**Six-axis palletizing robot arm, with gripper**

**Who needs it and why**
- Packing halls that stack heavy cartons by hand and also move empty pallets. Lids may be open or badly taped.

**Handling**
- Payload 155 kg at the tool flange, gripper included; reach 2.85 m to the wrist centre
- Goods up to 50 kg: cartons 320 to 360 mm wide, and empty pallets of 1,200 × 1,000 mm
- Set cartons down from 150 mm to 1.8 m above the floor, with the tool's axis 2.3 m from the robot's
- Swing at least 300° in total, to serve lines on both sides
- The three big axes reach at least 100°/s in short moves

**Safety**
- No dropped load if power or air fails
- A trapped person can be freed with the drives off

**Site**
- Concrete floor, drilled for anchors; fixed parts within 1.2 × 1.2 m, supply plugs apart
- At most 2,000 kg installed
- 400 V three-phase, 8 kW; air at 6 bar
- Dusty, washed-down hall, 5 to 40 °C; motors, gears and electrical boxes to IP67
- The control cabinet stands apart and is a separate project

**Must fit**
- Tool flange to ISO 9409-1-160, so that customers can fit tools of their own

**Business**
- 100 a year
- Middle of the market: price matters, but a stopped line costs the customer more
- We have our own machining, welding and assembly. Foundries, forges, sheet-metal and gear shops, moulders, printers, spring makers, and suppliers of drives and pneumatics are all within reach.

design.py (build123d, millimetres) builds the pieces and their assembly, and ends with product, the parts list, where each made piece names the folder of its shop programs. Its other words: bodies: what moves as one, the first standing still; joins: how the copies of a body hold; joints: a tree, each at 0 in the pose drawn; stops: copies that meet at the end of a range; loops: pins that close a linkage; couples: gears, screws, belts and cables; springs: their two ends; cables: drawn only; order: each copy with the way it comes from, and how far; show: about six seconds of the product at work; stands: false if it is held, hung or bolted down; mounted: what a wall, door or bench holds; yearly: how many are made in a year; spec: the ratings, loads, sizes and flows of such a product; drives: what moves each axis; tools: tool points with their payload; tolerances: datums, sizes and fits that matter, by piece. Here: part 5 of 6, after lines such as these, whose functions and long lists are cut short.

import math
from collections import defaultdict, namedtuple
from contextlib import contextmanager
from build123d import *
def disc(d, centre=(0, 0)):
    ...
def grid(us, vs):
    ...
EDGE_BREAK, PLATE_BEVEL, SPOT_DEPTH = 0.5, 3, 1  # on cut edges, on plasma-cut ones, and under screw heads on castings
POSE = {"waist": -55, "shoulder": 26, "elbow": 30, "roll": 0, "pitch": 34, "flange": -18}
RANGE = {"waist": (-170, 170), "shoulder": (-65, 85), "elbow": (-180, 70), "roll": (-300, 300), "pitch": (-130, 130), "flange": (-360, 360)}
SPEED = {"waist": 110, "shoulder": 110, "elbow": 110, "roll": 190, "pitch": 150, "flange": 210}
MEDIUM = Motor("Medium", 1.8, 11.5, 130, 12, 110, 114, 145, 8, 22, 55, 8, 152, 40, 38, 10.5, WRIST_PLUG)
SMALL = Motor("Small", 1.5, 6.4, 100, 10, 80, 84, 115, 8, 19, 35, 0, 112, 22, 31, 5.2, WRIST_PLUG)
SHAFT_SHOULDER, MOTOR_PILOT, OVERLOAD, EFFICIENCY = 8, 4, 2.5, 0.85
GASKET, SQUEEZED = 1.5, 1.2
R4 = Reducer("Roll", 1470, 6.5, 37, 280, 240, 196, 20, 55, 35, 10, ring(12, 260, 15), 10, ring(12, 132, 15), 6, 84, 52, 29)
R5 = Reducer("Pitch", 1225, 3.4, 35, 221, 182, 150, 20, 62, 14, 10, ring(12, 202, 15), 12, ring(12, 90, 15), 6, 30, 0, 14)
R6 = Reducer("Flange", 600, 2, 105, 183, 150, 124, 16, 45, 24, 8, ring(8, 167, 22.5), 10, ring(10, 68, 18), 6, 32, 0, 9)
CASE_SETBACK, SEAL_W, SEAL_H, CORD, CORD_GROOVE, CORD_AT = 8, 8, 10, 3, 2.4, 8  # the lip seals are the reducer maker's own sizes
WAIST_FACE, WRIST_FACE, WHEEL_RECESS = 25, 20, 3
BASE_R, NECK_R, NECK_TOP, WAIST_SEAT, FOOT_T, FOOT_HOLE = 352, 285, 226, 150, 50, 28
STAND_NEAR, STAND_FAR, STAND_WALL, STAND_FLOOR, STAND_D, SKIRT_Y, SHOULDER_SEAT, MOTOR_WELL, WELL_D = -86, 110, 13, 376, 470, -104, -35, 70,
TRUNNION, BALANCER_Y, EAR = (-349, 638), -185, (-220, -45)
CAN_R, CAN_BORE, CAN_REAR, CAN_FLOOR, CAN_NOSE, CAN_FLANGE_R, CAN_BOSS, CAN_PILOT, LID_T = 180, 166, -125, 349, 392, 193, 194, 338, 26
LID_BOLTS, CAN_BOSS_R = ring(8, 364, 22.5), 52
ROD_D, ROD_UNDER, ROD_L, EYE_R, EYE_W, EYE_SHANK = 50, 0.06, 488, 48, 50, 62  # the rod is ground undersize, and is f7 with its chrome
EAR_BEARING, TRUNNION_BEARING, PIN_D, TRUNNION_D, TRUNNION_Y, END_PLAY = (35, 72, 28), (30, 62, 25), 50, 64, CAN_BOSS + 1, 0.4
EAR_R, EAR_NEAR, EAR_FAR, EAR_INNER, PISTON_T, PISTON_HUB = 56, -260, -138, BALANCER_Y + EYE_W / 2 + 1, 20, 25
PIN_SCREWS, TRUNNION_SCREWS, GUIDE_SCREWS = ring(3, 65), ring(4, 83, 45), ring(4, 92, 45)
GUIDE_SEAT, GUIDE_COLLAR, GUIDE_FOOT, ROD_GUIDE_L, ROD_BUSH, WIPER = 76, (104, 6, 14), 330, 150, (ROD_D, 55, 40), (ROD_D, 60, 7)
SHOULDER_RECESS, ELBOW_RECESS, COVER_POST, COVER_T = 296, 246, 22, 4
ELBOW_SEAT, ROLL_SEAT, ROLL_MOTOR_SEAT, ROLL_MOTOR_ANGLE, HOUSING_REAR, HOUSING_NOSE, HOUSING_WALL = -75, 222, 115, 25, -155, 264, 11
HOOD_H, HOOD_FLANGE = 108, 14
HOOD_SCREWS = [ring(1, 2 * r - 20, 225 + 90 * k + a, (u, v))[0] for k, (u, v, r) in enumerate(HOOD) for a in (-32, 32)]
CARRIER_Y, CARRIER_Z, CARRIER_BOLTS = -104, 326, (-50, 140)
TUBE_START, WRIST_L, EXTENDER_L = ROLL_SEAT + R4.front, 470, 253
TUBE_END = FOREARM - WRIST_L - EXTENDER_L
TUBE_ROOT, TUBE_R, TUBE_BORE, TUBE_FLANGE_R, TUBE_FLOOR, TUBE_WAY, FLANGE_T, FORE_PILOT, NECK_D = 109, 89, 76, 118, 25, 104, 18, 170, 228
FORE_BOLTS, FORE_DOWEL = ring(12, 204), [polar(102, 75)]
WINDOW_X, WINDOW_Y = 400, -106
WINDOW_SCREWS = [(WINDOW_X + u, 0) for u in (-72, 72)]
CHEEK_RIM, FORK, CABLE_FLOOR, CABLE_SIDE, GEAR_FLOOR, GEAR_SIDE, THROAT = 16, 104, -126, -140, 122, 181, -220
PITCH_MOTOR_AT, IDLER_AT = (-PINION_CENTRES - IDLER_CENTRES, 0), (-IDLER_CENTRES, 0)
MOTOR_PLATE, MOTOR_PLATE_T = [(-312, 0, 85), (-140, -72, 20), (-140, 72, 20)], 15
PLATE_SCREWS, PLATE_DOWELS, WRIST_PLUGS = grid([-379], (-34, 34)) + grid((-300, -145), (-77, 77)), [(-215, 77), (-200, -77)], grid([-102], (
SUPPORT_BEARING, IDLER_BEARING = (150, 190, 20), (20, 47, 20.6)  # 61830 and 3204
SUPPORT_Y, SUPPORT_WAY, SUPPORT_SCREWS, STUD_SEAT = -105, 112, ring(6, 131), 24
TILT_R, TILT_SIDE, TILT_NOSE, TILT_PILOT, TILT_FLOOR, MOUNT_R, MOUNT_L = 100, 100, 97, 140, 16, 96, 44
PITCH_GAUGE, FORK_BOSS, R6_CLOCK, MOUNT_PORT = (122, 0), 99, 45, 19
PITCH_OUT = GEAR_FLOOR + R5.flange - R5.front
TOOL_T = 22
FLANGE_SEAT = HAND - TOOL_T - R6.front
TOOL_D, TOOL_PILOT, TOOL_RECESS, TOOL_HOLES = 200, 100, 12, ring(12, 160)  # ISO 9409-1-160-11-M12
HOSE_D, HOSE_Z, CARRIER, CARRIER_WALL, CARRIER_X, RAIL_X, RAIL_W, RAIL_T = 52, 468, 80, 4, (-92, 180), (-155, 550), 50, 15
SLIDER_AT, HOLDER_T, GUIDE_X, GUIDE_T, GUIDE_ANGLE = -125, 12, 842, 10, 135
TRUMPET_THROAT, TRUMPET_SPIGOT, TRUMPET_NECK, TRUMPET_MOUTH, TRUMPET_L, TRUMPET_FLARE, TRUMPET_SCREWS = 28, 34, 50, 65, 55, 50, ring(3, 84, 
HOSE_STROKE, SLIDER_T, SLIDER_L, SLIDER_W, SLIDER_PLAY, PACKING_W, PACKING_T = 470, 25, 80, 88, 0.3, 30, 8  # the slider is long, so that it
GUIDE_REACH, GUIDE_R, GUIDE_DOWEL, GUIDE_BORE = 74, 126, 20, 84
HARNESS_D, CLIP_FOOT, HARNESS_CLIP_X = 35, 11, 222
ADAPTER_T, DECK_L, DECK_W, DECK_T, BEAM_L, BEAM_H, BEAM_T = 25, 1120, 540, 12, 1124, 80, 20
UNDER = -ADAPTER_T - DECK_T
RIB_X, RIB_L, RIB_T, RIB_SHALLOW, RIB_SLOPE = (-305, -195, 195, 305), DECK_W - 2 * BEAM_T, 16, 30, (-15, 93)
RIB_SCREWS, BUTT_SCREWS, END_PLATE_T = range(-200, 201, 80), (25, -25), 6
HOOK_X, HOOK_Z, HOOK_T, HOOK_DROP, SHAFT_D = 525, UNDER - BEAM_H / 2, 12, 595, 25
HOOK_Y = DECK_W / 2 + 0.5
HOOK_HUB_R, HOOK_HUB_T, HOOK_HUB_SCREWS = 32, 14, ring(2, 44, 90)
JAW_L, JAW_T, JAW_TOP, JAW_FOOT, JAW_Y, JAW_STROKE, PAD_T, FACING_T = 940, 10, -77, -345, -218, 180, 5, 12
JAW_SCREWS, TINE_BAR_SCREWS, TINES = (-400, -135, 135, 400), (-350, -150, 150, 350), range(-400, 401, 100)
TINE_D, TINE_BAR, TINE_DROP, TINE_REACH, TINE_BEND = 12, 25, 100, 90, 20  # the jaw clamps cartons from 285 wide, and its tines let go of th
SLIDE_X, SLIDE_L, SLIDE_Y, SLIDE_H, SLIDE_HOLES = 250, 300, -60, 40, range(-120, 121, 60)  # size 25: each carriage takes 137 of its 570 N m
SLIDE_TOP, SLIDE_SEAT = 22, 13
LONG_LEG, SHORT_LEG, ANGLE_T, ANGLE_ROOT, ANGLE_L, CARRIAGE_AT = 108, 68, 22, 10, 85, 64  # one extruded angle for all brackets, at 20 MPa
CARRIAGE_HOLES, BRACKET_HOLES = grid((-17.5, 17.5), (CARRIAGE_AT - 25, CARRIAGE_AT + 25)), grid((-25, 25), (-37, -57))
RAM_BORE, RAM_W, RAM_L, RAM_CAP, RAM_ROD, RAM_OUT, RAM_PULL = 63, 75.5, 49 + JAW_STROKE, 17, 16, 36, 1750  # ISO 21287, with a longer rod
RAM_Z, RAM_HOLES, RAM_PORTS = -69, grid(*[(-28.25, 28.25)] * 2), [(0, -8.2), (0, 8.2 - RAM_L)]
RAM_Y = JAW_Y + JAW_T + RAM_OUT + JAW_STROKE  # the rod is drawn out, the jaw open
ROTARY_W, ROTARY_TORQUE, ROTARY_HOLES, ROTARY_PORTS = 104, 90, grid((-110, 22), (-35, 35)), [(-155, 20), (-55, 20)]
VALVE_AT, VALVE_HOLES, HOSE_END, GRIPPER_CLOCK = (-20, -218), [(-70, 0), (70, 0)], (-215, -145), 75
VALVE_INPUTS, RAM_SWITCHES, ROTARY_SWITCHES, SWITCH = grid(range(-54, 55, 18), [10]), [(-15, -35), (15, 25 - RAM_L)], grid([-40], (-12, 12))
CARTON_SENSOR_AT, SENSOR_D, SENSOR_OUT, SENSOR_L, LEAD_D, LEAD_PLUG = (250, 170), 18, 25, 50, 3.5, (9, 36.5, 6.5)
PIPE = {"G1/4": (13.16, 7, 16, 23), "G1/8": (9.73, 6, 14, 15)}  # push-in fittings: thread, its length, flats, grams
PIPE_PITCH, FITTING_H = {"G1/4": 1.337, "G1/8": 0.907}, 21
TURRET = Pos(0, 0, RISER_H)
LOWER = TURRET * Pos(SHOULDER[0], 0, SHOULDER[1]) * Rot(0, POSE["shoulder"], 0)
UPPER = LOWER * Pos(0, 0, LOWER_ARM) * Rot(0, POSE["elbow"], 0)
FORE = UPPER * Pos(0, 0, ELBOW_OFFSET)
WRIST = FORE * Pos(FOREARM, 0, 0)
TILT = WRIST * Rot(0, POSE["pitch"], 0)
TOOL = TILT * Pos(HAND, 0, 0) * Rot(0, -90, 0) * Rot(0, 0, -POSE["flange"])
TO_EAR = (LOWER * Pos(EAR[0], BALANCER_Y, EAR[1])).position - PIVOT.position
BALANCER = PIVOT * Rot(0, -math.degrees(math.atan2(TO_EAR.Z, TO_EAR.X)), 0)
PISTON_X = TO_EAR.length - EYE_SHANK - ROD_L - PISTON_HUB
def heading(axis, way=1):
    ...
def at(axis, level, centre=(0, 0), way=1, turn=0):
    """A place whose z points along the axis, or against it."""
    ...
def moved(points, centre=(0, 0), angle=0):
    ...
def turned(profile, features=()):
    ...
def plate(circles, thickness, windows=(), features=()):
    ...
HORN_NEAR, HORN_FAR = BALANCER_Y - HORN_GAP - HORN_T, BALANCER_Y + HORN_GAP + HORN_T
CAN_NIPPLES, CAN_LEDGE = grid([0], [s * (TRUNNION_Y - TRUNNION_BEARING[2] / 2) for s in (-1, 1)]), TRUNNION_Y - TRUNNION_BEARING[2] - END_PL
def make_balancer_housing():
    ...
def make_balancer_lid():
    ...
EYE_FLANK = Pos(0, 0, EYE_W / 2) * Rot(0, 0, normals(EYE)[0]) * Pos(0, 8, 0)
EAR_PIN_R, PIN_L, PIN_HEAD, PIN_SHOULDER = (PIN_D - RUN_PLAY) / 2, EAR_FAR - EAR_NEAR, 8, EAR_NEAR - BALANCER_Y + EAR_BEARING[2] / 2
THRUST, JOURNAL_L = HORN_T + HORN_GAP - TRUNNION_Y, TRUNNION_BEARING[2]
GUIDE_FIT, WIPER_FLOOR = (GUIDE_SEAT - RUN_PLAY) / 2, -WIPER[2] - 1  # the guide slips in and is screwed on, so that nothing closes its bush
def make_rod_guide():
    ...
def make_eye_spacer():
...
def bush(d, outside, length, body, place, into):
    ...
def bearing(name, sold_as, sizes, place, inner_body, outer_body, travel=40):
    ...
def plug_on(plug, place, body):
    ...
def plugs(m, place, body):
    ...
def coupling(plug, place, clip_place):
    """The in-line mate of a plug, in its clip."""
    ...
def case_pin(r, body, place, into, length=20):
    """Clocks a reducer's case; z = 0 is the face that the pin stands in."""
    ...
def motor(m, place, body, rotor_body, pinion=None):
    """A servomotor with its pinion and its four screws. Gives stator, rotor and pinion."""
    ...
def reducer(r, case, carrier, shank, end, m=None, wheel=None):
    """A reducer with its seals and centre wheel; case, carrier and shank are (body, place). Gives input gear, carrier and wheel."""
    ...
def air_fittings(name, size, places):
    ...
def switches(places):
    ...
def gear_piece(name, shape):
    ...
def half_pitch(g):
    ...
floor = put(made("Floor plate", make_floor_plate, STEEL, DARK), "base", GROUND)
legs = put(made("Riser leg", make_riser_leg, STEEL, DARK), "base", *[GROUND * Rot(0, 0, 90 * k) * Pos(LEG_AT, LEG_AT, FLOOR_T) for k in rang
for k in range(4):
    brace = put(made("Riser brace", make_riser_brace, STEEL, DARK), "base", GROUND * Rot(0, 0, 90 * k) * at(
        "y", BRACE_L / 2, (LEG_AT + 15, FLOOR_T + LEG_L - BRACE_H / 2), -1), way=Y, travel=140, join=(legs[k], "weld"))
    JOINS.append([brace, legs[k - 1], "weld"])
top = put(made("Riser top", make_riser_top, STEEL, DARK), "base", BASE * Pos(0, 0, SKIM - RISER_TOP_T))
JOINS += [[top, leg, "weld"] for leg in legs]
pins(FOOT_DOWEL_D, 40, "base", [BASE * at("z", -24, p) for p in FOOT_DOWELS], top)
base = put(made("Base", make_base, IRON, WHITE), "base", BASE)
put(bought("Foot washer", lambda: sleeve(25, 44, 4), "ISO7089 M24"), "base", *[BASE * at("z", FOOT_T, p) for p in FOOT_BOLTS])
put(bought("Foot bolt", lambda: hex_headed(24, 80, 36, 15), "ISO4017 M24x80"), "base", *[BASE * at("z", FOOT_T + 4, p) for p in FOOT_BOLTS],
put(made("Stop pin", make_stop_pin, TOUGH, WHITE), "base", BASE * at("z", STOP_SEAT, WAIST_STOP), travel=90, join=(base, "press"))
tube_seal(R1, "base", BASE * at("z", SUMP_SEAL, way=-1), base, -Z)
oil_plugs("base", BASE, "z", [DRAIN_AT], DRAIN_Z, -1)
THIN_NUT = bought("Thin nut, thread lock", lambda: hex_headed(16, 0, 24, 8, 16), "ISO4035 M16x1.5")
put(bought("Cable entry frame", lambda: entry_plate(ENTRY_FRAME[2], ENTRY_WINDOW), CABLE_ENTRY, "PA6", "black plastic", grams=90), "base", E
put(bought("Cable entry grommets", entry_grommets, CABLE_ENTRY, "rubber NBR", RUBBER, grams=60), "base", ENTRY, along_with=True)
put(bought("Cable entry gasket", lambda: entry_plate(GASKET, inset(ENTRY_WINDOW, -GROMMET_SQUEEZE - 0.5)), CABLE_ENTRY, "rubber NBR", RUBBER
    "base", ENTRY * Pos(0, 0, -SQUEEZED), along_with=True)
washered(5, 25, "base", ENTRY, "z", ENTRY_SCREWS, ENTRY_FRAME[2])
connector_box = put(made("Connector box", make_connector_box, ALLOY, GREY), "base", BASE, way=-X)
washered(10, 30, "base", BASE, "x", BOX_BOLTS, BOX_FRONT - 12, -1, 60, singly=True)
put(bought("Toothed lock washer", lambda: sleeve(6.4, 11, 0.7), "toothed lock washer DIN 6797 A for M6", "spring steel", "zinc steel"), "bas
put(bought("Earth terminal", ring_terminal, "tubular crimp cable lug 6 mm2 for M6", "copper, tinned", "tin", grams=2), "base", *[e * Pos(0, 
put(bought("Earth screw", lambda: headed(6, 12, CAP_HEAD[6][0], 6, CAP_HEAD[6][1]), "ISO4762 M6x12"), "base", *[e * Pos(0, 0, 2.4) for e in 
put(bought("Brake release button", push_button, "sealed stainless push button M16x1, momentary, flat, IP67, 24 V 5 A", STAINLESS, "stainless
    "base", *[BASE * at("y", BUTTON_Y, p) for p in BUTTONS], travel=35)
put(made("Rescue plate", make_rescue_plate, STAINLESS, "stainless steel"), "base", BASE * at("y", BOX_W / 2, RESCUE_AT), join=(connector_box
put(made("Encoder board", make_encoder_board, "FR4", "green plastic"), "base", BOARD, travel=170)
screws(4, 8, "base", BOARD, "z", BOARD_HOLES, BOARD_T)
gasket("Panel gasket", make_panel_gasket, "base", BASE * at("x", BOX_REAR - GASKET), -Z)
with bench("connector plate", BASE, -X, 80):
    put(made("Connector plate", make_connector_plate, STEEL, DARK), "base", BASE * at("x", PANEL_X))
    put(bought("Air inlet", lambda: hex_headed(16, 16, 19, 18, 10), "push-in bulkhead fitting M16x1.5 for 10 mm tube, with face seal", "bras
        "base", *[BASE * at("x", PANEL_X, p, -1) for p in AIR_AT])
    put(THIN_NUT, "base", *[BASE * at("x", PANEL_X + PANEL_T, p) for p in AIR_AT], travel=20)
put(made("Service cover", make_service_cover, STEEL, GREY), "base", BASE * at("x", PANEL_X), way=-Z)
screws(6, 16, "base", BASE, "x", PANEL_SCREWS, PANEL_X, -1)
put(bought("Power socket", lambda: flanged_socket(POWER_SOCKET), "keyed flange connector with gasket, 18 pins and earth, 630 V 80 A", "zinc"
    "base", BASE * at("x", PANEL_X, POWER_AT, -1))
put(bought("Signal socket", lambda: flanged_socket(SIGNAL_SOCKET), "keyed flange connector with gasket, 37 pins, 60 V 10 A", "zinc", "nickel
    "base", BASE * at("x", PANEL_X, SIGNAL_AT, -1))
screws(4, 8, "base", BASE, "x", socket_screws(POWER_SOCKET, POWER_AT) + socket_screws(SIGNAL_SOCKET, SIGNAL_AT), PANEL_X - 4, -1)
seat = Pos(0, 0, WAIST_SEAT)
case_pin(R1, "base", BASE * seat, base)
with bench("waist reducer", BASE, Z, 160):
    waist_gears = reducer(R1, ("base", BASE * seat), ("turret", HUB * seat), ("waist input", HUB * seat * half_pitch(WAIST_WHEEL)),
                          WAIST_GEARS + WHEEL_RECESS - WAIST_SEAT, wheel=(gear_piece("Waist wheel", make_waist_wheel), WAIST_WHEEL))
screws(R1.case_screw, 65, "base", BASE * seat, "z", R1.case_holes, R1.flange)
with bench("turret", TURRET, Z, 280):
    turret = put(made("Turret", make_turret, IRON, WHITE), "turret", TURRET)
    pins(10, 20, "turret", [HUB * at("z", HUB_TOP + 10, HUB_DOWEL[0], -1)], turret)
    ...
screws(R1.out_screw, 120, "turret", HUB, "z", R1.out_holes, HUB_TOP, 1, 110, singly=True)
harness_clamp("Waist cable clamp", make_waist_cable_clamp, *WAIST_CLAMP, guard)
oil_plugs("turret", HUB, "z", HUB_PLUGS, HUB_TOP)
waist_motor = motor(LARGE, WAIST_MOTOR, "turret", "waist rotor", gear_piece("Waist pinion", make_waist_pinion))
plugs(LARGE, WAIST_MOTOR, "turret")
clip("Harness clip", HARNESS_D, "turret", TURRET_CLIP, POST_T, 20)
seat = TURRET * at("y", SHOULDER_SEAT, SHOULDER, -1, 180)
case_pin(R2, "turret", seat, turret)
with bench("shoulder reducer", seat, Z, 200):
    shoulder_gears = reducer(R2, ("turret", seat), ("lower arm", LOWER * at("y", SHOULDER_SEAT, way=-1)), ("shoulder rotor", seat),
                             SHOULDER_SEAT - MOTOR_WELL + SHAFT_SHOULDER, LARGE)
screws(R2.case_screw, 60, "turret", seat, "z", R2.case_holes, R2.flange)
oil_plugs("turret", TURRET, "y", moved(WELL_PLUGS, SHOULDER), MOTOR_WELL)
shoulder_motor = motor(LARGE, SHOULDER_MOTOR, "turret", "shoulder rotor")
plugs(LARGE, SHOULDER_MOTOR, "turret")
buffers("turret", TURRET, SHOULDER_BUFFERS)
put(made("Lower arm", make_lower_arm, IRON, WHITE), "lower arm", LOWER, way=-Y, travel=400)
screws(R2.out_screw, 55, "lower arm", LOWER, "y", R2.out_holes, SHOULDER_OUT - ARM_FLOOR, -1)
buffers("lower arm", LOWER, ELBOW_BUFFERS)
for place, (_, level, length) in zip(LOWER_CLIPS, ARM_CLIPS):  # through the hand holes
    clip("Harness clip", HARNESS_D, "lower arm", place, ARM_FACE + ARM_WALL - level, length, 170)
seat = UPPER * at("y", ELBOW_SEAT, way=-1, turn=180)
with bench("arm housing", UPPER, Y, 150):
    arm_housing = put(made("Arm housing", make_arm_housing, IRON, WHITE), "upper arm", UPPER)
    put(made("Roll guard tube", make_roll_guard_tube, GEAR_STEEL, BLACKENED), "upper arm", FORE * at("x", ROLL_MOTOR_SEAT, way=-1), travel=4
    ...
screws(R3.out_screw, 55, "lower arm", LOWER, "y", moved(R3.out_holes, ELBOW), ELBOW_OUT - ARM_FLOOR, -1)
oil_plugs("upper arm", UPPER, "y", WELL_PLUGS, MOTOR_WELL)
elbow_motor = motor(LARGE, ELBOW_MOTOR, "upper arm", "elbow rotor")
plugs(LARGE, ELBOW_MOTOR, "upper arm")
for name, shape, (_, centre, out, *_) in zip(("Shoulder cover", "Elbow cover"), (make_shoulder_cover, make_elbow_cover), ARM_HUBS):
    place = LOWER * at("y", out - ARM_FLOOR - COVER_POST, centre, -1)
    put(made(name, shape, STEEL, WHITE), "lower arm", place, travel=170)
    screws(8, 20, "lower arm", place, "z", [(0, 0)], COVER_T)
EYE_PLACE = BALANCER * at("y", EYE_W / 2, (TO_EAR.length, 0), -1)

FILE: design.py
with bench("balancer", BALANCER, -X, 600):
    put(made("Balancer housing", make_balancer_housing, IRON, WHITE), "balancer", BALANCER)
    with bench("rod guide", BALANCER, X, 160):
        rod_guide = put(made("Rod guide", make_rod_guide, "steel C45", BLACKENED), "balancer", BALANCER * at("x", CAN_NOSE))
        bush(*ROD_BUSH, "balancer", BALANCER * at("x", CAN_NOSE + WIPER_FLOOR - 3 - ROD_BUSH[2]), rod_guide)
        bush(*ROD_BUSH, "balancer", BALANCER * at("x", CAN_NOSE - ROD_GUIDE_L + 3 + ROD_BUSH[2], way=-1), rod_guide)
    screws(6, 20, "balancer", BALANCER, "x", GUIDE_SCREWS, CAN_NOSE - GUIDE_COLLAR[1])
    grease_nipples("balancer", *[BALANCER * at("z", CAN_BOSS_R, p) for p in CAN_NIPPLES])
    springs = [put(made(name, shape, "spring steel", BLACK), "balancer", BALANCER * at("x", PISTON_X), way=-Z, travel=500)
               for name, shape in (("Outer spring", make_outer_spring), ("Middle spring", make_middle_spring),
                                   ("Inner spring", make_inner_spring), ("Core spring", make_core_spring))]
    with bench("piston", BALANCER, -X, 600):
        put(made("Balancer rod", make_balancer_rod, "hardened shaft steel", "chrome"), "balancer rod", BALANCER * at("x", PISTON_X + PISTON_HUB))
        put(made("Spring plate", make_spring_plate, IRON, "cast iron"), "balancer rod", BALANCER * at("x", PISTON_X), way=-Z)
        screws(20, 55, "balancer rod", BALANCER, "x", [(0, 0)], PISTON_X, -1)
    put(bought("Rod wiper", lambda: lip_seal(*WIPER, 0.5), "rod wiper seal {} x {} x {}, NBR".format(*WIPER), "rubber NBR", RUBBER), "balancer",
        BALANCER * at("x", CAN_NOSE + WIPER_FLOOR + WIPER[2], way=-1), way=-Z, join=(rod_guide, "press"))
    put(bought("Eye stud, thread lock", lambda: turned([(0, -55), (10, -55), (10, 0), (0, 0)]), "ROD M20x55"), "balancer rod",
        BALANCER * at("x", TO_EAR.length - EYE_SHANK + 24))  # class 10.9
    put(made("Rod eye", make_rod_eye, STEEL, BLACKENED), "balancer rod", EYE_PLACE, way=X)
    grease_nipples("balancer rod", EYE_PLACE * EYE_FLANK * at("x", EYE_R))
    place = LOWER * at("y", BALANCER_Y + EAR_BEARING[2] / 2, EAR)
    with bench("ear bearing", place, Z, 60):
        spacer = put(made("Eye spacer", make_eye_spacer, TOUGH, BLACKENED), "lower arm", place)
        inner, _ = bearing("Ear bearing", "sealed spherical roller bearing BS2-2207-2RS with grease groove, 35 x 72 x 28, 89 kN", EAR_BEARING,
                           place * at("z", 0, way=-1), "lower arm", "balancer rod")
    JOINS.append([spacer, inner, "press"])
    put(made("Balancer lid", make_balancer_lid, ALLOY, WHITE), "balancer", BALANCER * at("x", CAN_REAR, way=-1))
    washered(10, 45, "balancer", BALANCER, "x", LID_BOLTS, CAN_REAR - LID_T + SPOT_DEPTH, -1)
    put(bought("Breather", lambda: hex_headed(16, 12, 19, 6), "sintered breather plug M16x1.5", "brass", "nickel", grams=25, threads=stud(0, -12, 16, 1.5)),
        "balancer", BALANCER * at("x", CAN_REAR - LID_T - 6, way=-1), travel=20)
for side, s in ((HORN_NEAR, -1), (HORN_FAR, 1)):
    place = TURRET * at("y", side, TRUNNION, s)
    with bench(f"trunnion {s}", place, Z, 80):
        pin = put(made("Trunnion pin", make_trunnion_pin, TOUGH, WHITE), "turret", place)
        inner, _ = bearing("Trunnion bearing", "sealed spherical roller bearing BS2-2206-2RS with grease groove, 30 x 62 x 25, 66 kN", TRUNNION_BEARING,
                           place * at("z", -THRUST, way=-1), "turret", "balancer")
    JOINS.append([pin, inner, "press"])
    screws(8, 20, "turret", TURRET, "y", moved(TRUNNION_SCREWS, TRUNNION), side + s * PIN_HEAD, s)
put(made("Ear pin", make_ear_pin, TOUGH, WHITE), "lower arm", LOWER * at("y", EAR_NEAR, EAR, -1), travel=130)
screws(6, 20, "lower arm", LOWER, "y", moved(PIN_SCREWS, EAR), EAR_NEAR - PIN_HEAD, -1)

# Forearm roll
seat = FORE * at("x", ROLL_SEAT)
case_pin(R4, "upper arm", seat, arm_housing)
with bench("roll reducer", seat, Z, 180):
    roll_gears = reducer(R4, ("upper arm", seat), ("forearm", seat), ("roll input", seat * Rot(0, 0, ROLL_MOTOR_ANGLE) * half_pitch(ROLL_WHEEL)),
                         ROLL_GEARS - WHEEL_RECESS - ROLL_SEAT, wheel=(gear_piece("Roll wheel", make_roll_wheel), ROLL_WHEEL))
screws(R4.case_screw, 35, "upper arm", seat, "z", R4.case_holes, R4.flange)
roll_motor = motor(MEDIUM, ROLL_MOTOR, "upper arm", "roll rotor", gear_piece("Wrist pinion", make_wrist_pinion))
plugs(MEDIUM, ROLL_MOTOR, "upper arm")
taper_plugs(16, "upper arm", UPPER * at("z", ROLL_PLUG_Z, ROLL_PLUG), UPPER * at("z", ROLL_DRAIN_Z, ROLL_DRAIN, -1))
harness_clamp("Elbow cable clamp", make_elbow_cable_clamp, *ELBOW_CLAMP, arm_housing, -Z)
gasket("Rear gasket", make_rear_gasket, "upper arm", UPPER * at("x", HOUSING_REAR - GASKET), -Z)
place = UPPER * Pos(-SQUEEZED, 0, 0)
rear_cover = put(made("Rear cover", make_rear_cover, ALLOY, WHITE), "upper arm", place, way=-X)
screws(6, 25, "upper arm", place, "x", HOOD_SCREWS, HOUSING_REAR - HOOD_FLANGE + SPOT_DEPTH, -1)
harness_clamp("Rear cable clamp", make_rear_cable_clamp, *HOOD_CLAMP, rear_cover)
tube = put(made("Forearm tube", make_forearm_tube, ALLOY, WHITE), "forearm", FORE, way=X)
washered(R4.out_screw, 45, "forearm", FORE, "x", R4.out_holes, TUBE_START + TUBE_FLOOR)
gasket("Window gasket", make_window_gasket, "forearm", FORE * at("y", WINDOW_Y, way=-1))
put(made("Window cover", make_window_cover, STEEL, BLACK), "forearm", FORE * at("y", WINDOW_Y - SQUEEZED, way=-1), travel=20)
screws(5, 16, "forearm", FORE, "y", WINDOW_SCREWS, WINDOW_Y - SQUEEZED - COVER_T, -1)
pins(10, 20, "forearm", [FORE * at("x", TUBE_END - 10, FORE_DOWEL[0])], tube)
extender = put(made("Arm extender", make_arm_extender, ALLOY, WHITE), "forearm", FORE, way=X)
washered(10, 40, "forearm", FORE, "x", FORE_BOLTS, TUBE_END + FLANGE_T, singly=True)
pins(10, 20, "forearm", [FORE * at("x", WRIST_X - 10, FORE_DOWEL[0])], extender)
harness_clamp("Wrist cable clamp", make_wrist_cable_clamp, *WRIST_CLAMP, extender)

# Wrist
with bench("wrist", WRIST, X, 60):
    wrist = put(made("Wrist housing", make_wrist_housing, ALLOY, WHITE), "forearm", WRIST)
    taper_plugs(16, "forearm", *[WRIST * at("y", FORK, p, -1) for p in WRIST_PLUGS])
    case_pin(R5, "forearm", WRIST * at("y", GEAR_FLOOR), wrist)
    tilt = put(made("Tilt housing", make_tilt_housing, IRON, WHITE), "hand", TILT, way=X, travel=260)
    seat = at("y", GEAR_FLOOR + R5.flange, way=-1)
    with bench("pitch reducer", WRIST, Y, 130):
        pitch_gears = reducer(R5, ("forearm", WRIST * seat), ("hand", TILT * seat), ("pitch input", WRIST * seat), GEAR_FLOOR + R5.flange - PITCH_GEARS + WRIST_FACE)
    screws(R5.case_screw, 40, "forearm", WRIST, "y", R5.case_holes, GEAR_FLOOR + R5.flange)
    screws(R5.out_screw, 35, "hand", TILT, "y", R5.out_holes, PITCH_OUT - TILT_FLOOR, -1)
    place = TILT * at("y", -TILT_SIDE, way=-1)
    with bench("wrist support", WRIST, -Y, 60):  # pressed on by its inner ring; the outer ring slides into the fork
        support = put(made("Support hub", make_support_hub, TOUGH, BLACKENED), "hand", place)
        inner, _ = bearing("Support bearing", "sealed ball bearing 61830-2RS C3, 150 x 190 x 20, 49 kN", SUPPORT_BEARING,
                           WRIST * at("y", SUPPORT_Y - SUPPORT_BEARING[2]), "hand", "forearm")
    JOINS.append([support, inner, "press"])
    screws(8, 45, "hand", place, "z", SUPPORT_SCREWS, SUPPORT_L + 4)
    pitch_wheel = put(gear_piece("Pitch wheel", make_pitch_wheel), "pitch input", WRIST * at("y", PITCH_GEARS))
    end_screw(8, "pitch input", WRIST * at("y", PITCH_GEARS))
    pins(10, 20, "forearm", [WRIST * at("y", GEAR_FLOOR - 10, p) for p in PLATE_DOWELS], wrist)
    with bench("pitch drive", WRIST, Y, 320):
        motor_plate = put(made("Motor plate", make_motor_plate, BAR_ALLOY, "aluminium"), "forearm", WRIST * at("y", GEAR_FLOOR))
        idler_stud = put(made("Idler stud", make_idler_stud, TOUGH, "steel"), "forearm", WRIST * at("y", GEAR_FLOOR + MOTOR_PLATE_T, IDLER_AT), join=(motor_plate, "press"))
        pitch_motor = motor(MEDIUM, PITCH_MOTOR, "forearm", "pitch rotor", "Wrist pinion")
    screws(6, 25, "forearm", WRIST, "y", PLATE_SCREWS, GEAR_FLOOR + MOTOR_PLATE_T)
    place = WRIST * at("y", PITCH_GEARS, IDLER_AT)
    with bench("idler", WRIST, Y, 60):
        idler = put(gear_piece("Pitch idler", make_pitch_idler), "pitch idler", place * half_pitch(PITCH_IDLER))
        inner, outer = bearing("Idler bearing", "double-row angular ball bearing 3204, 20 x 47 x 20.6, 20 kN", IDLER_BEARING, place * Pos(0, 0, -IDLER_W), "forearm", "pitch idler")
    JOINS += [[outer, idler, "press"], [inner, idler_stud, "press"]]
    end_screw(8, "forearm", place, 75)  # through the stud and the plate, into the housing
    seat, out = TILT * at("x", FLANGE_SEAT, turn=R6_CLOCK), TOOL * Rot(0, 0, GRIPPER_CLOCK) * at("z", TOOL_T, way=-1)
    case_pin(R6, "hand", seat * Pos(0, 0, TILT_NOSE - FLANGE_SEAT), tilt, 55)
    with bench("flange drive", TILT, X, 220):
        put(made("Motor mount", make_motor_mount, BAR_ALLOY, WHITE), "hand", FLANGE_MOTOR)
        with bench("flange reducer", TILT, X, 60):
            flange_gears = reducer(R6, ("hand", seat), ("tool", out * Pos(0, 0, -R6.front)), ("flange rotor", FLANGE_MOTOR * Pos(0, 0, MOUNT_L)),
                                   MOTOR_PILOT - MOUNT_L + 1, SMALL)
        flange_motor = motor(SMALL, FLANGE_MOTOR, "hand", "flange rotor")
    screws(R6.case_screw, 70, "hand", seat, "z", R6.case_holes, R6.flange)
    taper_plugs(10, "hand", *[FLANGE_MOTOR * at("y", s * MOUNT_R, (0, MOUNT_PORT), s) for s in (-1, 1)])
    plugs(MEDIUM, PITCH_MOTOR, "forearm")
    for (plug, place), clip_place in zip(COUPLINGS, COUPLING_CLIPS):
        coupling(plug, place, clip_place)
    put(made("Tool flange", make_tool_flange, TOUGH, BLACKENED), "tool", out)
    screws(R6.out_screw, 25, "tool", out, "z", R6.out_holes, TOOL_T - TOOL_RECESS)
    wrist_cover(GEAR_SIDE)
washered(10, 40, "forearm", FORE, "x", FORE_BOLTS, WRIST_X - FLANGE_T, -1, singly=True)
for plug, place in COUPLINGS:
    plug_on(plug, place, "forearm")
plugs(SMALL, FLANGE_MOTOR, "hand")
wrist_cover(CABLE_SIDE)

# Hose package
with bench("hose carrier", UPPER, Z, 60):
    put(made("Hose carrier", make_hose_carrier, BAR_ALLOY, BLACK), "upper arm", UPPER * at("x", CARRIER_X[0], (CARRIER_Y, CARRIER_Z + CARRIER / 2)))
    for x in CARRIER_BOLTS:
        put(made("Carrier spacer", make_carrier_spacer, BAR_ALLOY, "aluminium"), "upper arm", UPPER * Pos(x, CARRIER_Y, CARRIER_Z + CARRIER_WALL), way=heading("x", x))
RAIL, ON_HOSE = UPPER * Pos(0, CARRIER_Y, RAIL_Z), UPPER * at("x", 0, (CARRIER_Y, HOSE_Z))
put(made("Rail packing", make_rail_packing, BAR_ALLOY, BLACK), "upper arm", RAIL * Pos(0, 0, -PACKING_T))

with bench("hose rail", UPPER, Z, 60):
    put(made("Hose rail", make_hose_rail, BAR_ALLOY, "black anodised aluminium"), "upper arm", RAIL)
    place = ON_HOSE * Pos(0, 0, RAIL_X[1])
    put(made("Guide holder", make_guide_holder, BAR_ALLOY, "black anodised aluminium"), "upper arm", place)
    screws(6, 20, "upper arm", place, "z", HOLDER_SCREWS, HOLDER_T - 6.5)
    put(made("Hose guide", make_hose_guide, "acetal (POM)", "black plastic"), "upper arm", place)
    screws(6, 30, "upper arm", place, "z", TRUMPET_SCREWS, 0, -1)
    clip("Harness clip", HARNESS_D, "upper arm", RAIL_CLIP, RAIL_T - 6.5, 16)
screws(8, 110, "upper arm", RAIL, "z", grid(CARRIER_BOLTS, [0]), RAIL_T - 8.5)
hose_spring = put(made("Hose spring", make_hose_spring, "spring steel", BLACK), "upper arm", ON_HOSE * Pos(0, 0, HOSE_SPRING_X[0]), way=-Z)
with bench("hose slider", UPPER, -X, 120):
    slider = put(made("Hose slider", make_hose_slider, "acetal (POM)", "black plastic"), "hose slider", ON_HOSE * Pos(0, 0, SLIDER_X[0]))
    put(bought("Hose fitting", hose_fitting, "straight conduit fitting M50x1.5 for 52 mm corrugated hose", "PA6", "black plastic", threads=stud(0, -SLIDER_T - 10, 50, 1.5)),
        "hose slider", ON_HOSE * Pos(0, 0, SLIDER_X[1]))
    put(bought("Fitting nut", lambda: hex_headed(50, 0, 60, 8, 50), "conduit lock nut M50x1.5", "PA6", "black plastic", threads=threads("z", [(0, 0)], 0, 8, 50, 1.5)),
        "hose slider", ON_HOSE * at("z", SLIDER_X[0], way=-1))
slider_stops = [screws(6, 10, "upper arm", RAIL, "y", SLIDER_STOPS, s * RAIL_W / 2, s) for s in (-1, 1)]
place = FORE * at("x", GUIDE_X - GUIDE_T, GUIDE_SCREW, turn=GUIDE_ANGLE)
pins(6, 20, "forearm", [place * at("z", 20, (-GUIDE_DOWEL, 0), -1)], extender)
with bench("cable guide", place, -Z, 20):
    guide = put(made("Cable guide", make_cable_guide, BAR_ALLOY, ANODISED), "forearm", place)
    put(made("Hose bush", make_hose_bush, "acetal (POM)", "black plastic"), "forearm", place * Pos(GUIDE_REACH, 0, 0), join=(guide, "press"))
screws(8, 25, "forearm", FORE, "x", [GUIDE_SCREW], GUIDE_X - GUIDE_T, -1)

# Gripper
with bench("gripper frame", TOOL, -Z, 60):
    adapter = put(made("Gripper adapter", make_gripper_adapter, BAR_ALLOY, "black anodised aluminium"), "tool", TOOL)
    pins(12, 45, "tool", [TOOL * at("z", UNDER + 2, GRIPPER_DOWEL[0])], adapter)
    put(made("Gripper deck", make_gripper_deck, BAR_ALLOY, ANODISED), "tool", TOOL * Pos(0, 0, UNDER), way=-Z)
    put(made("Cross rib", make_cross_rib, BAR_ALLOY, ANODISED), "tool", *[TOOL * at("x", x - RIB_T / 2, (0, HOOK_Z)) for x in RIB_X], way=-Y)
    washered(8, 30, "tool", TOOL, "z", grid(RIB_X, RIB_SCREWS), -ADAPTER_T)
    # Two coils and the non-return valve keep the grip when current or air fails
    put(bought("Valve terminal", valve_terminal, "valve terminal, three 5/2 solenoid valves with two coils 24 V 1 W, non-return inlets, exhaust throttles, push-in ports, "
               "pressure switch on the clamping port, seven M8 sensor inputs", "aluminium", DARK, grams=700, threads=threads("y", VALVE_INPUTS, 28, 20, 8, 1)),
        "tool", TOOL * at("z", -ADAPTER_T, VALVE_AT))
    clip("Hose clip", HOSE_D, "tool", TOOL * at("z", -ADAPTER_T, HOSE_END, turn=90), DECK_T, 20)
    screws(5, 30, "tool", TOOL, "z", moved(VALVE_HOLES, VALVE_AT), 20 - ADAPTER_T)
    put(bought("Sensor plug", lead_plug, "M8 plug, 3 pins, moulded onto the lead of its switch or sensor, 60 V, 3 A", "PA66", "black plastic", grams=6, threads=stud(0, -LEAD_PLUG[2], 8, 1)),
        "tool", *INPUTS, travel=15)
    put(bought("Carton sensor", lambda: plate(disc(SENSOR_D), SENSOR_L), "diffuse photoelectric sensor M18x1, 300 mm, background suppression, PNP, 24 V 0.5 W, with lead",
               "brass", "nickel", grams=60, threads=stud(0, SENSOR_L, SENSOR_D, 1)), "tool", CARTON_SENSOR * Pos(0, 0, SENSOR_OUT - SENSOR_L))
    put(bought("Sensor nut", lambda: hex_headed(SENSOR_D, 0, 24, 4, SENSOR_D), "sensor lock nut M18x1", "brass", "nickel", threads=threads("z", [(0, 0)], 0, 4, SENSOR_D, 1)),
        "tool", CARTON_SENSOR, CARTON_SENSOR * at("z", -DECK_T, way=-1), travel=40)
    for place in LANE_CLIPS + LEAD_CLIPS:
        p_clip_on(8, "tool", TOOL * place)
    put(made("Cylinder bracket", make_cylinder_bracket, BAR_ALLOY, ANODISED), "tool", TOOL * Pos(0, RAM_Y, UNDER) * Rot(0, 0, 180), way=-Z)
    washered(8, 30, "tool", TOOL, "z", RAM_SCREWS, -ADAPTER_T)
washered(12, 60, "tool", TOOL, "z", GRIPPER_BOLTS, UNDER, -1)
hook_drives = {}
ROTARY = f"pneumatic rotary actuator 90 degrees, {ROTARY_TORQUE} N m at 6 bar, keyed hollow shaft 25, magnetic piston"
ROTARY_THREADS = (threads("y", ROTARY_HOLES, BEAM_H / 2, BEAM_H / 2 - 16, 8) + threads("x", ROTARY_SWITCHES, ROTARY_END, ROTARY_END + 7.5, 4)
                  + threads("z", ROTARY_PORTS, ROTARY_SIDE, ROTARY_SIDE - 10, PIPE["G1/4"][0], PIPE_PITCH["G1/4"]))
for (body, middle), s in zip(HOOK_AXES.items(), (-1, 1)):
    place = ROTARIES[body]
    with bench(body + " drive", TOOL, -Z, 60):
        shaft = put(made("Hook shaft", make_hook_shaft, "steel C45", "zinc steel"), body, middle * at("z", 0, way=s))
        put(bought("Shaft key", lambda: plate(HOOK_KEY, 7), "parallel key DIN 6885 A 8 x 7 x 50", "steel C45", "steel"), body, place * at("x", KEY_SEAT), join=(shaft, "press"))
        hook_drives[body] = [put(bought("Rotary actuator body", rotary_body, ROTARY, "aluminium", DARK, grams=2900, threads=ROTARY_THREADS), "tool", place, travel=390),
                             put(bought("Rotary actuator pinion", rotary_pinion, ROTARY, "steel", "steel", grams=800), body, place, along_with=True)]
        air_fittings("Actuator fitting", "G1/4", [place * at("z", ROTARY_SIDE, p) for p in ROTARY_PORTS])
        switches(HOOK_SWITCHES[body])
washered(8, 25, "tool", TOOL, "z", ROTARY_SCREWS, -ADAPTER_T)
SLIDE = f"profile rail and carriage 25, long, {SLIDE_L} long, 32.7 kN"
for x in (-SLIDE_X, SLIDE_X):
    put(bought("Jaw rail", slide_rail, SLIDE, "bearing steel", "ground steel", grams=963), "tool", TOOL * Pos(x, SLIDE_Y, UNDER) * Rot(0, 180, 0))
screws(6, 25, "tool", TOOL, "z", SLIDE_SCREWS, UNDER - SLIDE_SEAT, -1)
for x in (-SLIDE_X, SLIDE_X):
    put(bought("Jaw carriage", slide_carriage, SLIDE, "bearing steel", "ground steel", grams=690, threads=threads("z", CARRIAGE_HOLES, SLIDE_H, SLIDE_H - 8, 6)),
        "jaw", TOOL * Pos(x, JAW_Y + JAW_T, UNDER) * Rot(0, 180, 0), way=-Y, travel=130)
    place = TOOL * Pos(x, JAW_Y + JAW_T, UNDER - SLIDE_H)
    put(made("Jaw bracket", make_jaw_bracket, BAR_ALLOY, ANODISED), "jaw", place, way=-Z)
    washered(6, 30, "jaw", place, "z", CARRIAGE_HOLES, -ANGLE_T, -1)
AIR_CYLINDER = f"compact air cylinder ISO 21287 {RAM_BORE} x {JAW_STROKE}, magnetic piston, 1870 N at 6 bar"
RAM_THREADS = (threads("z", RAM_HOLES, 0, -16, 8) + threads("x", RAM_SWITCHES, RAM_W / 2, RAM_W / 2 - 7.5, 4)
               + threads("x", RAM_PORTS, -RAM_W / 2, 8 - RAM_W / 2, PIPE["G1/8"][0], PIPE_PITCH["G1/8"]))
jaw_drive = [put(bought("Air cylinder body", cylinder_body, AIR_CYLINDER, "aluminium", ANODISED, grams=1500, threads=RAM_THREADS), "tool", RAM, way=-Z, travel=250),
             put(bought("Air cylinder rod", cylinder_rod, AIR_CYLINDER, "steel C45", "chrome", grams=500, threads=stud(RAM_OUT, RAM_OUT + 22, 12, 1.25)),
                 "jaw", RAM * Pos(0, 0, JAW_STROKE), along_with=True)]
washered(8, 35, "tool", RAM, "z", RAM_HOLES, ANGLE_T)
switches(JAW_SWITCHES)
air_fittings("Cylinder fitting", "G1/8", [RAM * at("x", -RAM_W / 2, p, -1) for p in RAM_PORTS])
moving_jaw = put(made("Moving jaw", make_moving_jaw, BAR_ALLOY, ANODISED), "jaw", TOOL * at("y", JAW_Y + JAW_T, way=-1))
washered(8, 30, "jaw", TOOL, "y", JAW_BOLTS, JAW_Y, -1)
put(bought("Rod nut, thread lock", lambda: hex_headed(12, 0, 18, 6, 12), "ISO4035 M12x1.25"), "jaw", RAM * Pos(0, 0, RAM_Y - JAW_Y), travel=30)
put(made("Jaw facing", make_jaw_facing, "rubber NR", "#7a4a22 rubber"), "jaw", TOOL * at("y", JAW_Y + JAW_T + FACING_T, way=-1), way=-Z, join=(moving_jaw, "glue"))
place = TOOL * Pos(0, JAW_Y - TINE_BAR / 2, TINE_Z)
with bench("tines", TOOL, -Y, 150):
    bar = put(made("Tine bar", make_tine_bar, STAINLESS, "stainless steel"), "jaw", place)
    put(made("Tine", make_tine, STAINLESS, "stainless steel"), "jaw", *[place * Pos(x, 0, TINE_BAR / 2 - 3) for x in TINES], way=-Z, join=(bar, "weld"))  # plug welds
screws(8, 35, "jaw", place, "y", grid(TINE_BAR_SCREWS, [0]), -TINE_BAR / 2, -1)
for name, shape, turn in (("Front beam", make_front_beam, 0), ("Side beam", make_side_beam, 180)):
    place = TOOL * Rot(0, 0, turn) * at("y", BEAM_T - DECK_W / 2, (0, HOOK_Z), -1)
    with bench(name.lower(), place, Z, 70):
        beam = put(made(name, shape, BAR_ALLOY, ANODISED), "tool", place)
        for x in (-HOOK_X, HOOK_X):
            bush(SHAFT_D, 28, BEAM_T, "tool", place * Pos(x, 0, 0), beam)
washered(8, 40, "tool", TOOL, "y", grid(RIB_X, [HOOK_Z + BUTT_SCREWS[0]]), -DECK_W / 2, -1)
place = TOOL * at("y", DECK_W / 2 + JAW_T, way=-1)
fixed_jaw = put(made("Fixed jaw", make_fixed_jaw, BAR_ALLOY, ANODISED), "tool", place, way=-Z)
washered(8, 50, "tool", place, "z", moved(grid(RIB_X, BUTT_SCREWS), (0, HOOK_Z)), 0, -1)  # through the beam, into the ribs
washered(8, 35, "tool", place, "z", grid(JAW_SCREWS, [HOOK_Z]), JAW_T + BEAM_T)
washered(8, 30, "tool", TOOL, "z", DECK_SCREWS, -ADAPTER_T, singly=True)
put(made("Jaw pad", make_jaw_pad, "rubber NR", "#7a4a22 rubber"), "tool", place * Pos(0, 0, JAW_T), join=(fixed_jaw, "glue"))
for s in (-1, 1):
    place = TOOL * at("x", s * BEAM_L / 2, (0, HOOK_Z), s)
    put(made("End plate", make_end_plate, BAR_ALLOY, ANODISED), "tool", place)
    washered(8, 25, "tool", place, "z", END_PLATE_SCREWS, END_PLATE_T)
for body, place in HOOK_AXES.items():
    for z, s in ((HOOK_Y, 1), (-HOOK_Y - HOOK_T, -1)):
        hook = put(made("Pallet hook", make_pallet_hook, BAR_ALLOY, ANODISED), body, place * Pos(0, 0, z), way=Z * s)
        pins(6, 60, body, [place * at("x", -30, (0, z + HOOK_T / 2))], hook)
        seat = place * at("z", s * (HOOK_Y + HOOK_T), way=s)
        put(made("Hook hub", make_hook_hub, BAR_ALLOY, ANODISED), body, seat)
        screws(6, 25, body, seat, "z", HOOK_HUB_SCREWS, HOOK_HUB_T)
for name in ("Foot bolt", "Harness clip", *(f"Screw {size}, thread lock" for size in ("M10x45", "M10x40", "M8x20", "M6x25", "M6x20", "M6x16"))):
    PIECES[name]["finish"] = "zinc steel"  # zinc flake on those that stand on paint


def placed(name):
    shape = SHAPES[name]()
    return [place * shape for place in PLACES[name]]


if __name__ == "__main__":
    assembly = Compound(children=[
        *placed("Floor plate"),  # Floor plate
        *placed("Riser leg"),  # Riser leg
        *placed("Riser brace"),  # Riser brace
        *placed("Riser top"),  # Riser top
        *placed("Dowel 20x40"),  # Dowel 20x40
        *placed("Base"),  # Base
        *placed("Foot washer"),  # Foot washer
        *placed("Foot bolt"),  # Foot bolt
        *placed("Stop pin"),  # Stop pin
        *placed("Waist tube seal"),  # Waist tube seal
        *placed("Sealing ring"),  # Sealing ring
        *placed("Oil plug"),  # Oil plug
        *placed("Cable entry frame"),  # Cable entry frame
        *placed("Cable entry grommets"),  # Cable entry grommets
        *placed("Cable entry gasket"),  # Cable entry gasket
        *placed("Washer M5"),  # Washer M5
        *placed("Screw M5x25, thread lock"),  # Screw M5x25, thread lock
        *placed("Connector box"),  # Connector box
        *placed("Washer M10"),  # Washer M10
        *placed("Screw M10x30, thread lock"),  # Screw M10x30, thread lock
        *placed("Toothed lock washer"),  # Toothed lock washer
        *placed("Earth terminal"),  # Earth terminal
        *placed("Earth screw"),  # Earth screw
        *placed("Brake release button"),  # Brake release button
        *placed("Rescue plate"),  # Rescue plate
        *placed("Encoder board"),  # Encoder board
        *placed("Screw M4x8, thread lock"),  # Screw M4x8, thread lock
        *placed("Panel gasket"),  # Panel gasket
        *placed("Connector plate"),  # Connector plate
        *placed("Air inlet"),  # Air inlet
        *placed("Thin nut, thread lock"),  # Thin nut, thread lock
        *placed("Service cover"),  # Service cover
        *placed("Screw M6x16, thread lock"),  # Screw M6x16, thread lock
        *placed("Power socket"),  # Power socket
        *placed("Signal socket"),  # Signal socket
        *placed("Dowel 10x20"),  # Dowel 10x20
        *placed("Waist reducer case"),  # Waist reducer case
        *placed("Waist reducer carrier"),  # Waist reducer carrier
        *placed("Waist reducer input gear"),  # Waist reducer input gear
        *placed("Waist lip seal"),  # Waist lip seal
        *placed("Waist O-ring"),  # Waist O-ring
        *placed("Waist wheel"),  # Waist wheel
        *placed("Screw M6x35, thread lock"),  # Screw M6x35, thread lock
        *placed("Screw M16x65, thread lock"),  # Screw M16x65, thread lock
        *placed("Turret"),  # Turret
        *placed("Waist hub"),  # Waist hub
        *placed("Screw M16x55, thread lock"),  # Screw M16x55, thread lock
        *placed("Screw M16x120, thread lock"),  # Screw M16x120, thread lock
        *placed("Waist guard tube"),  # Waist guard tube
        *placed("Waist cable clamp"),  # Waist cable clamp
        *placed("Large motor stator"),  # Large motor stator
        *placed("Large motor rotor"),  # Large motor rotor
        *placed("Large motor brake"),  # Large motor brake
        *placed("Large motor encoder"),  # Large motor encoder
        *placed("Large motor O-ring"),  # Large motor O-ring
        *placed("Waist pinion"),  # Waist pinion
        *placed("End washer M12"),  # End washer M12
        *placed("Screw M12x25, thread lock"),  # Screw M12x25, thread lock
        *placed("Screw M12x35, thread lock"),  # Screw M12x35, thread lock
        *placed("Large motor plug"),  # Large motor plug
        *placed("Signal plug"),  # Signal plug
        *placed("Harness clip"),  # Harness clip
        *placed("Screw M6x20, thread lock"),  # Screw M6x20, thread lock
        *placed("Shoulder reducer case"),  # Shoulder reducer case
        *placed("Shoulder reducer carrier"),  # Shoulder reducer carrier
        *placed("Shoulder reducer input gear"),  # Shoulder reducer input gear
        *placed("Shoulder lip seal"),  # Shoulder lip seal
        *placed("Shoulder O-ring"),  # Shoulder O-ring
        *placed("Screw M12x60, thread lock"),  # Screw M12x60, thread lock
        *placed("Stop buffer"),  # Stop buffer
        *placed("Lower arm"),  # Lower arm
        *placed("Screw M6x12, thread lock"),  # Screw M6x12, thread lock
        *placed("Screw M6x25, thread lock"),  # Screw M6x25, thread lock
        *placed("Arm housing"),  # Arm housing
        *placed("Elbow reducer case"),  # Elbow reducer case
        *placed("Elbow reducer carrier"),  # Elbow reducer carrier
        *placed("Elbow reducer input gear"),  # Elbow reducer input gear
        *placed("Elbow lip seal"),  # Elbow lip seal
        *placed("Elbow O-ring"),  # Elbow O-ring
        *placed("Shoulder cover"),  # Shoulder cover
        *placed("Screw M8x20, thread lock"),  # Screw M8x20, thread lock
        *placed("Elbow cover"),  # Elbow cover
        *placed("Balancer housing"),  # Balancer housing
        *placed("Rod guide"),  # Rod guide
        *placed("Bush 50x40"),  # Bush 50x40
        *placed("Grease nipple"),  # Grease nipple
        *placed("Outer spring"),  # Outer spring
        *placed("Middle spring"),  # Middle spring
        *placed("Inner spring"),  # Inner spring
        *placed("Core spring"),  # Core spring
        *placed("Balancer rod"),  # Balancer rod
        *placed("Spring plate"),  # Spring plate
        *placed("Screw M20x55, thread lock"),  # Screw M20x55, thread lock
        *placed("Rod wiper"),  # Rod wiper
        *placed("Eye stud, thread lock"),  # Eye stud, thread lock
        *placed("Rod eye"),  # Rod eye
        *placed("Ear bearing inner ring"),  # Ear bearing inner ring
        *placed("Ear bearing outer ring"),  # Ear bearing outer ring
        *placed("Eye spacer"),  # Eye spacer
        *placed("Balancer lid"),  # Balancer lid
        *placed("Screw M10x45, thread lock"),  # Screw M10x45, thread lock
        *placed("Breather"),  # Breather
        *placed("Trunnion pin"),  # Trunnion pin
        *placed("Trunnion bearing inner ring"),  # Trunnion bearing inner ring
        *placed("Trunnion bearing outer ring"),  # Trunnion bearing outer ring
        *placed("Ear pin"),  # Ear pin
        *placed("Dowel 6x20"),  # Dowel 6x20
        *placed("Roll reducer case"),  # Roll reducer case
        *placed("Roll reducer carrier"),  # Roll reducer carrier
        *placed("Roll reducer input gear"),  # Roll reducer input gear
        *placed("Roll lip seal"),  # Roll lip seal
        *placed("Roll O-ring"),  # Roll O-ring
        *placed("Roll tube seal"),  # Roll tube seal
        *placed("Roll wheel"),  # Roll wheel
        *placed("Screw M6x30, thread lock"),  # Screw M6x30, thread lock
        *placed("Screw M10x35, thread lock"),  # Screw M10x35, thread lock
        *placed("Roll guard tube"),  # Roll guard tube
        *placed("Medium motor stator"),  # Medium motor stator
        *placed("Medium motor rotor"),  # Medium motor rotor
        *placed("Medium motor brake"),  # Medium motor brake
        *placed("Medium motor encoder"),  # Medium motor encoder
        *placed("Medium motor O-ring"),  # Medium motor O-ring
        *placed("Wrist pinion"),  # Wrist pinion
        *placed("End washer M8"),  # End washer M8
        *placed("Screw M8x25, thread lock"),  # Screw M8x25, thread lock
        *placed("Motor plug"),  # Motor plug
        *placed("Taper plug M16"),  # Taper plug M16
        *placed("Elbow cable clamp"),  # Elbow cable clamp
        *placed("Rear gasket"),  # Rear gasket
        *placed("Rear cover"),  # Rear cover
        *placed("Rear cable clamp"),  # Rear cable clamp
        *placed("Forearm tube"),  # Forearm tube
        *placed("Window gasket"),  # Window gasket
        *placed("Window cover"),  # Window cover
        *placed("Screw M5x16, thread lock"),  # Screw M5x16, thread lock
        *placed("Arm extender"),  # Arm extender
        *placed("Screw M10x40, thread lock"),  # Screw M10x40, thread lock
        *placed("Wrist cable clamp"),  # Wrist cable clamp
        *placed("Wrist housing"),  # Wrist housing
        *placed("Tilt housing"),  # Tilt housing
        *placed("Pitch reducer case"),  # Pitch reducer case
        *placed("Pitch reducer carrier"),  # Pitch reducer carrier
        *placed("Pitch reducer input gear"),  # Pitch reducer input gear
        *placed("Pitch lip seal"),  # Pitch lip seal
        *placed("Pitch O-ring"),  # Pitch O-ring
        *placed("Support hub"),  # Support hub
        *placed("Support bearing inner ring"),  # Support bearing inner ring
        *placed("Support bearing outer ring"),  # Support bearing outer ring
        *placed("Screw M8x45, thread lock"),  # Screw M8x45, thread lock
        *placed("Pitch wheel"),  # Pitch wheel
        *placed("Motor plate"),  # Motor plate
        *placed("Idler stud"),  # Idler stud
        *placed("Pitch idler"),  # Pitch idler
        *placed("Idler bearing inner ring"),  # Idler bearing inner ring
        *placed("Idler bearing outer ring"),  # Idler bearing outer ring
        *placed("Screw M8x75, thread lock"),  # Screw M8x75, thread lock
        *placed("Dowel 6x55"),  # Dowel 6x55
        *placed("Motor mount"),  # Motor mount
        *placed("Flange reducer case"),  # Flange reducer case
        *placed("Flange reducer carrier"),  # Flange reducer carrier
        *placed("Flange reducer input gear"),  # Flange reducer input gear
        *placed("Flange lip seal"),  # Flange lip seal
        *placed("Flange O-ring"),  # Flange O-ring
        *placed("Small motor stator"),  # Small motor stator
        *placed("Small motor rotor"),  # Small motor rotor
        *placed("Small motor brake"),  # Small motor brake
        *placed("Small motor encoder"),  # Small motor encoder
        *placed("Small motor O-ring"),  # Small motor O-ring
        *placed("Screw M8x70, thread lock"),  # Screw M8x70, thread lock
        *placed("Taper plug M10"),  # Taper plug M10
        *placed("P-clip 22"),  # P-clip 22
        *placed("Screw M5x12, thread lock"),  # Screw M5x12, thread lock
        *placed("Motor coupling"),  # Motor coupling
        *placed("P-clip 15"),  # P-clip 15
        *placed("Signal coupling"),  # Signal coupling
        *placed("Tool flange"),  # Tool flange
        *placed("Screw M10x25, thread lock"),  # Screw M10x25, thread lock
        *placed("Wrist gasket"),  # Wrist gasket
        *placed("Wrist cover"),  # Wrist cover
        *placed("Hose carrier"),  # Hose carrier
        *placed("Carrier spacer"),  # Carrier spacer
        *placed("Rail packing"),  # Rail packing
        *placed("Hose rail"),  # Hose rail
        *placed("Guide holder"),  # Guide holder
        *placed("Hose guide"),  # Hose guide
        *placed("Screw M8x110, thread lock"),  # Screw M8x110, thread lock
        *placed("Hose spring"),  # Hose spring
        *placed("Hose slider"),  # Hose slider
        *placed("Hose fitting"),  # Hose fitting
        *placed("Fitting nut"),  # Fitting nut
        *placed("Screw M6x10, thread lock"),  # Screw M6x10, thread lock
        *placed("Cable guide"),  # Cable guide
        *placed("Hose bush"),  # Hose bush
        *placed("Gripper adapter"),  # Gripper adapter
        *placed("Dowel 12x45"),  # Dowel 12x45
        *placed("Gripper deck"),  # Gripper deck
        *placed("Cross rib"),  # Cross rib
        *placed("Washer M8"),  # Washer M8
        *placed("Screw M8x30, thread lock"),  # Screw M8x30, thread lock
        *placed("Valve terminal"),  # Valve terminal
        *placed("Hose clip"),  # Hose clip
        *placed("Screw M5x30, thread lock"),  # Screw M5x30, thread lock
        *placed("Sensor plug"),  # Sensor plug
        *placed("Carton sensor"),  # Carton sensor
        *placed("Sensor nut"),  # Sensor nut
        *placed("P-clip 8"),  # P-clip 8
        *placed("Washer M4"),  # Washer M4
        *placed("Screw M4x12, thread lock"),  # Screw M4x12, thread lock
        *placed("Cylinder bracket"),  # Cylinder bracket
        *placed("Washer M12"),  # Washer M12
        *placed("Hook shaft"),  # Hook shaft
        *placed("Shaft key"),  # Shaft key
        *placed("Rotary actuator body"),  # Rotary actuator body
        *placed("Rotary actuator pinion"),  # Rotary actuator pinion

        *placed("Actuator fitting"),  # Actuator fitting
        *placed("Position switch"),  # Position switch
        *placed("Jaw rail"),  # Jaw rail
        *placed("Jaw carriage"),  # Jaw carriage
        *placed("Jaw bracket"),  # Jaw bracket
        *placed("Washer M6"),  # Washer M6
        *placed("Air cylinder body"),  # Air cylinder body
        *placed("Air cylinder rod"),  # Air cylinder rod
        *placed("Screw M8x35, thread lock"),  # Screw M8x35, thread lock
        *placed("Cylinder fitting"),  # Cylinder fitting
        *placed("Moving jaw"),  # Moving jaw
        *placed("Rod nut, thread lock"),  # Rod nut, thread lock
        *placed("Jaw facing"),  # Jaw facing
        *placed("Tine bar"),  # Tine bar
        *placed("Tine"),  # Tine
        *placed("Front beam"),  # Front beam
        *placed("Bush 25x20"),  # Bush 25x20
        *placed("Side beam"),  # Side beam
        *placed("Screw M8x40, thread lock"),  # Screw M8x40, thread lock
        *placed("Fixed jaw"),  # Fixed jaw
        *placed("Screw M8x50, thread lock"),  # Screw M8x50, thread lock
        *placed("Jaw pad"),  # Jaw pad
        *placed("End plate"),  # End plate
        *placed("Pallet hook"),  # Pallet hook
        *placed("Dowel 6x60"),  # Dowel 6x60
        *placed("Hook hub"),  # Hook hub
    ])


# ---------------------------------------------------------------- product
def hinge(name, on, moves, frame, axis=Z, **more):
    return {"name": name, "type": "hinge", "on": on, "moves": moves, "at": frame.position, "axis": toward(frame, axis), **more}


def main_axis(name, on, moves, frame, axis):
    return hinge(name, on, moves, frame, axis, range=[end - POSE[name] for end in RANGE[name]])


def reduction(follows, joint, r, parts):
    return {"follows": follows, "drive": joint, "ratio": r.ratio, "between": parts[:2], "unit": True}


def mesh(follows, joint, follower, driver, *between):
    return {"follows": follows, "drive": joint, "ratio": -driver.teeth / follower.teeth, "between": between}


def servo(joint, m, parts, r, spur=1):
    rated = round(min(m.torque * r.ratio * spur * EFFICIENCY, r.rated))
    return {"joint": joint, "by": parts[:2], "rated": rated, "peak": round(OVERLOAD * rated), "speed": SPEED[joint], "brake": True}


def in_line(centre, seat, d, y, zone=0.04):
    """The bore d at y is held to the reducer's seat, which is (pilot, level, way in)."""
    (u, v), (pilot, level, way) = centre, seat
    register = [u, level + way * CORD_AT, v + pilot / 2]
    return {"general": "ISO 2768-mK", "datums": [[u, level, v + pilot / 2 + 4], register],
            "features": [{"at": register, "size": "H7"}, {"at": [u, y, v + d / 2], "size": "H7", "position": zone}]}


def reach(waist, shoulder, elbow, seconds, **more):
    """A move that keeps the gripper level."""
    return {"move": {"waist": waist, "shoulder": shoulder, "elbow": elbow, "pitch": -shoulder - elbow, **more}, "seconds": seconds}


product = {
    "name": "Six-axis palletizing industrial robot arm",
    "yearly": 100,
    "pieces": PIECES,
    "bodies": BODIES,
    "joins": JOINS,
    "joints": [
        main_axis("waist", "base", "turret", TURRET * Pos(0, 0, WAIST_SEAT), Z),
        main_axis("shoulder", "turret", "lower arm", LOWER * Pos(0, SHOULDER_SEAT, 0), Y),
        main_axis("elbow", "lower arm", "upper arm", UPPER * Pos(0, ELBOW_SEAT, 0), Y),
        main_axis("roll", "upper arm", "forearm", FORE * Pos(ROLL_SEAT, 0, 0), X),
        main_axis("pitch", "forearm", "hand", WRIST, Y),
        main_axis("flange", "hand", "tool", TILT * Pos(FLANGE_SEAT, 0, 0), X),
        hinge("waist input", "turret", "waist input", HUB * Pos(0, 0, WAIST_SEAT)),
        hinge("waist rotor", "turret", "waist rotor", WAIST_MOTOR, -Z),
        hinge("shoulder rotor", "turret", "shoulder rotor", SHOULDER_MOTOR, -Z),
        hinge("elbow rotor", "upper arm", "elbow rotor", ELBOW_MOTOR),
        hinge("roll input", "upper arm", "roll input", FORE * at("x", ROLL_SEAT)),
        hinge("roll rotor", "upper arm", "roll rotor", ROLL_MOTOR),
        hinge("pitch input", "forearm", "pitch input", WRIST * at("y", GEAR_FLOOR)),
        hinge("pitch idler", "forearm", "pitch idler", WRIST * at("y", PITCH_GEARS, IDLER_AT)),
        hinge("pitch rotor", "forearm", "pitch rotor", PITCH_MOTOR),
        hinge("flange rotor", "hand", "flange rotor", FLANGE_MOTOR),
        hinge("balancer swing", "turret", "balancer", BALANCER, Y, range=[-11, 31]),
        hinge("balancer stroke", "balancer", "balancer rod", BALANCER * Pos(CAN_NOSE, 0, 0), X, type="slide", range=[-35, 211]),
        hinge("hose retractor", "upper arm", "hose slider", ON_HOSE * Pos(0, CLAMP_FOOT, SLIDER_AT), type="slide", range=[0, HOSE_STROKE], holds_by="load"),
        hinge("jaw", "tool", "jaw", RAM, -Z, type="slide", range=[0, JAW_STROKE]),
        *[hinge(body, "tool", body, place, range=[0, 90]) for body, place in HOOK_AXES.items()]],
    "stops": [{"joint": "hose retractor", "at": end, "between": [slider, screw]} for end, screw in zip((0, HOSE_STROKE), slider_stops[0])],
    "loops": [{"between": ["balancer rod", "lower arm"], "at": point(LOWER, EAR[0], BALANCER_Y, EAR[1]), "axis": Y}],
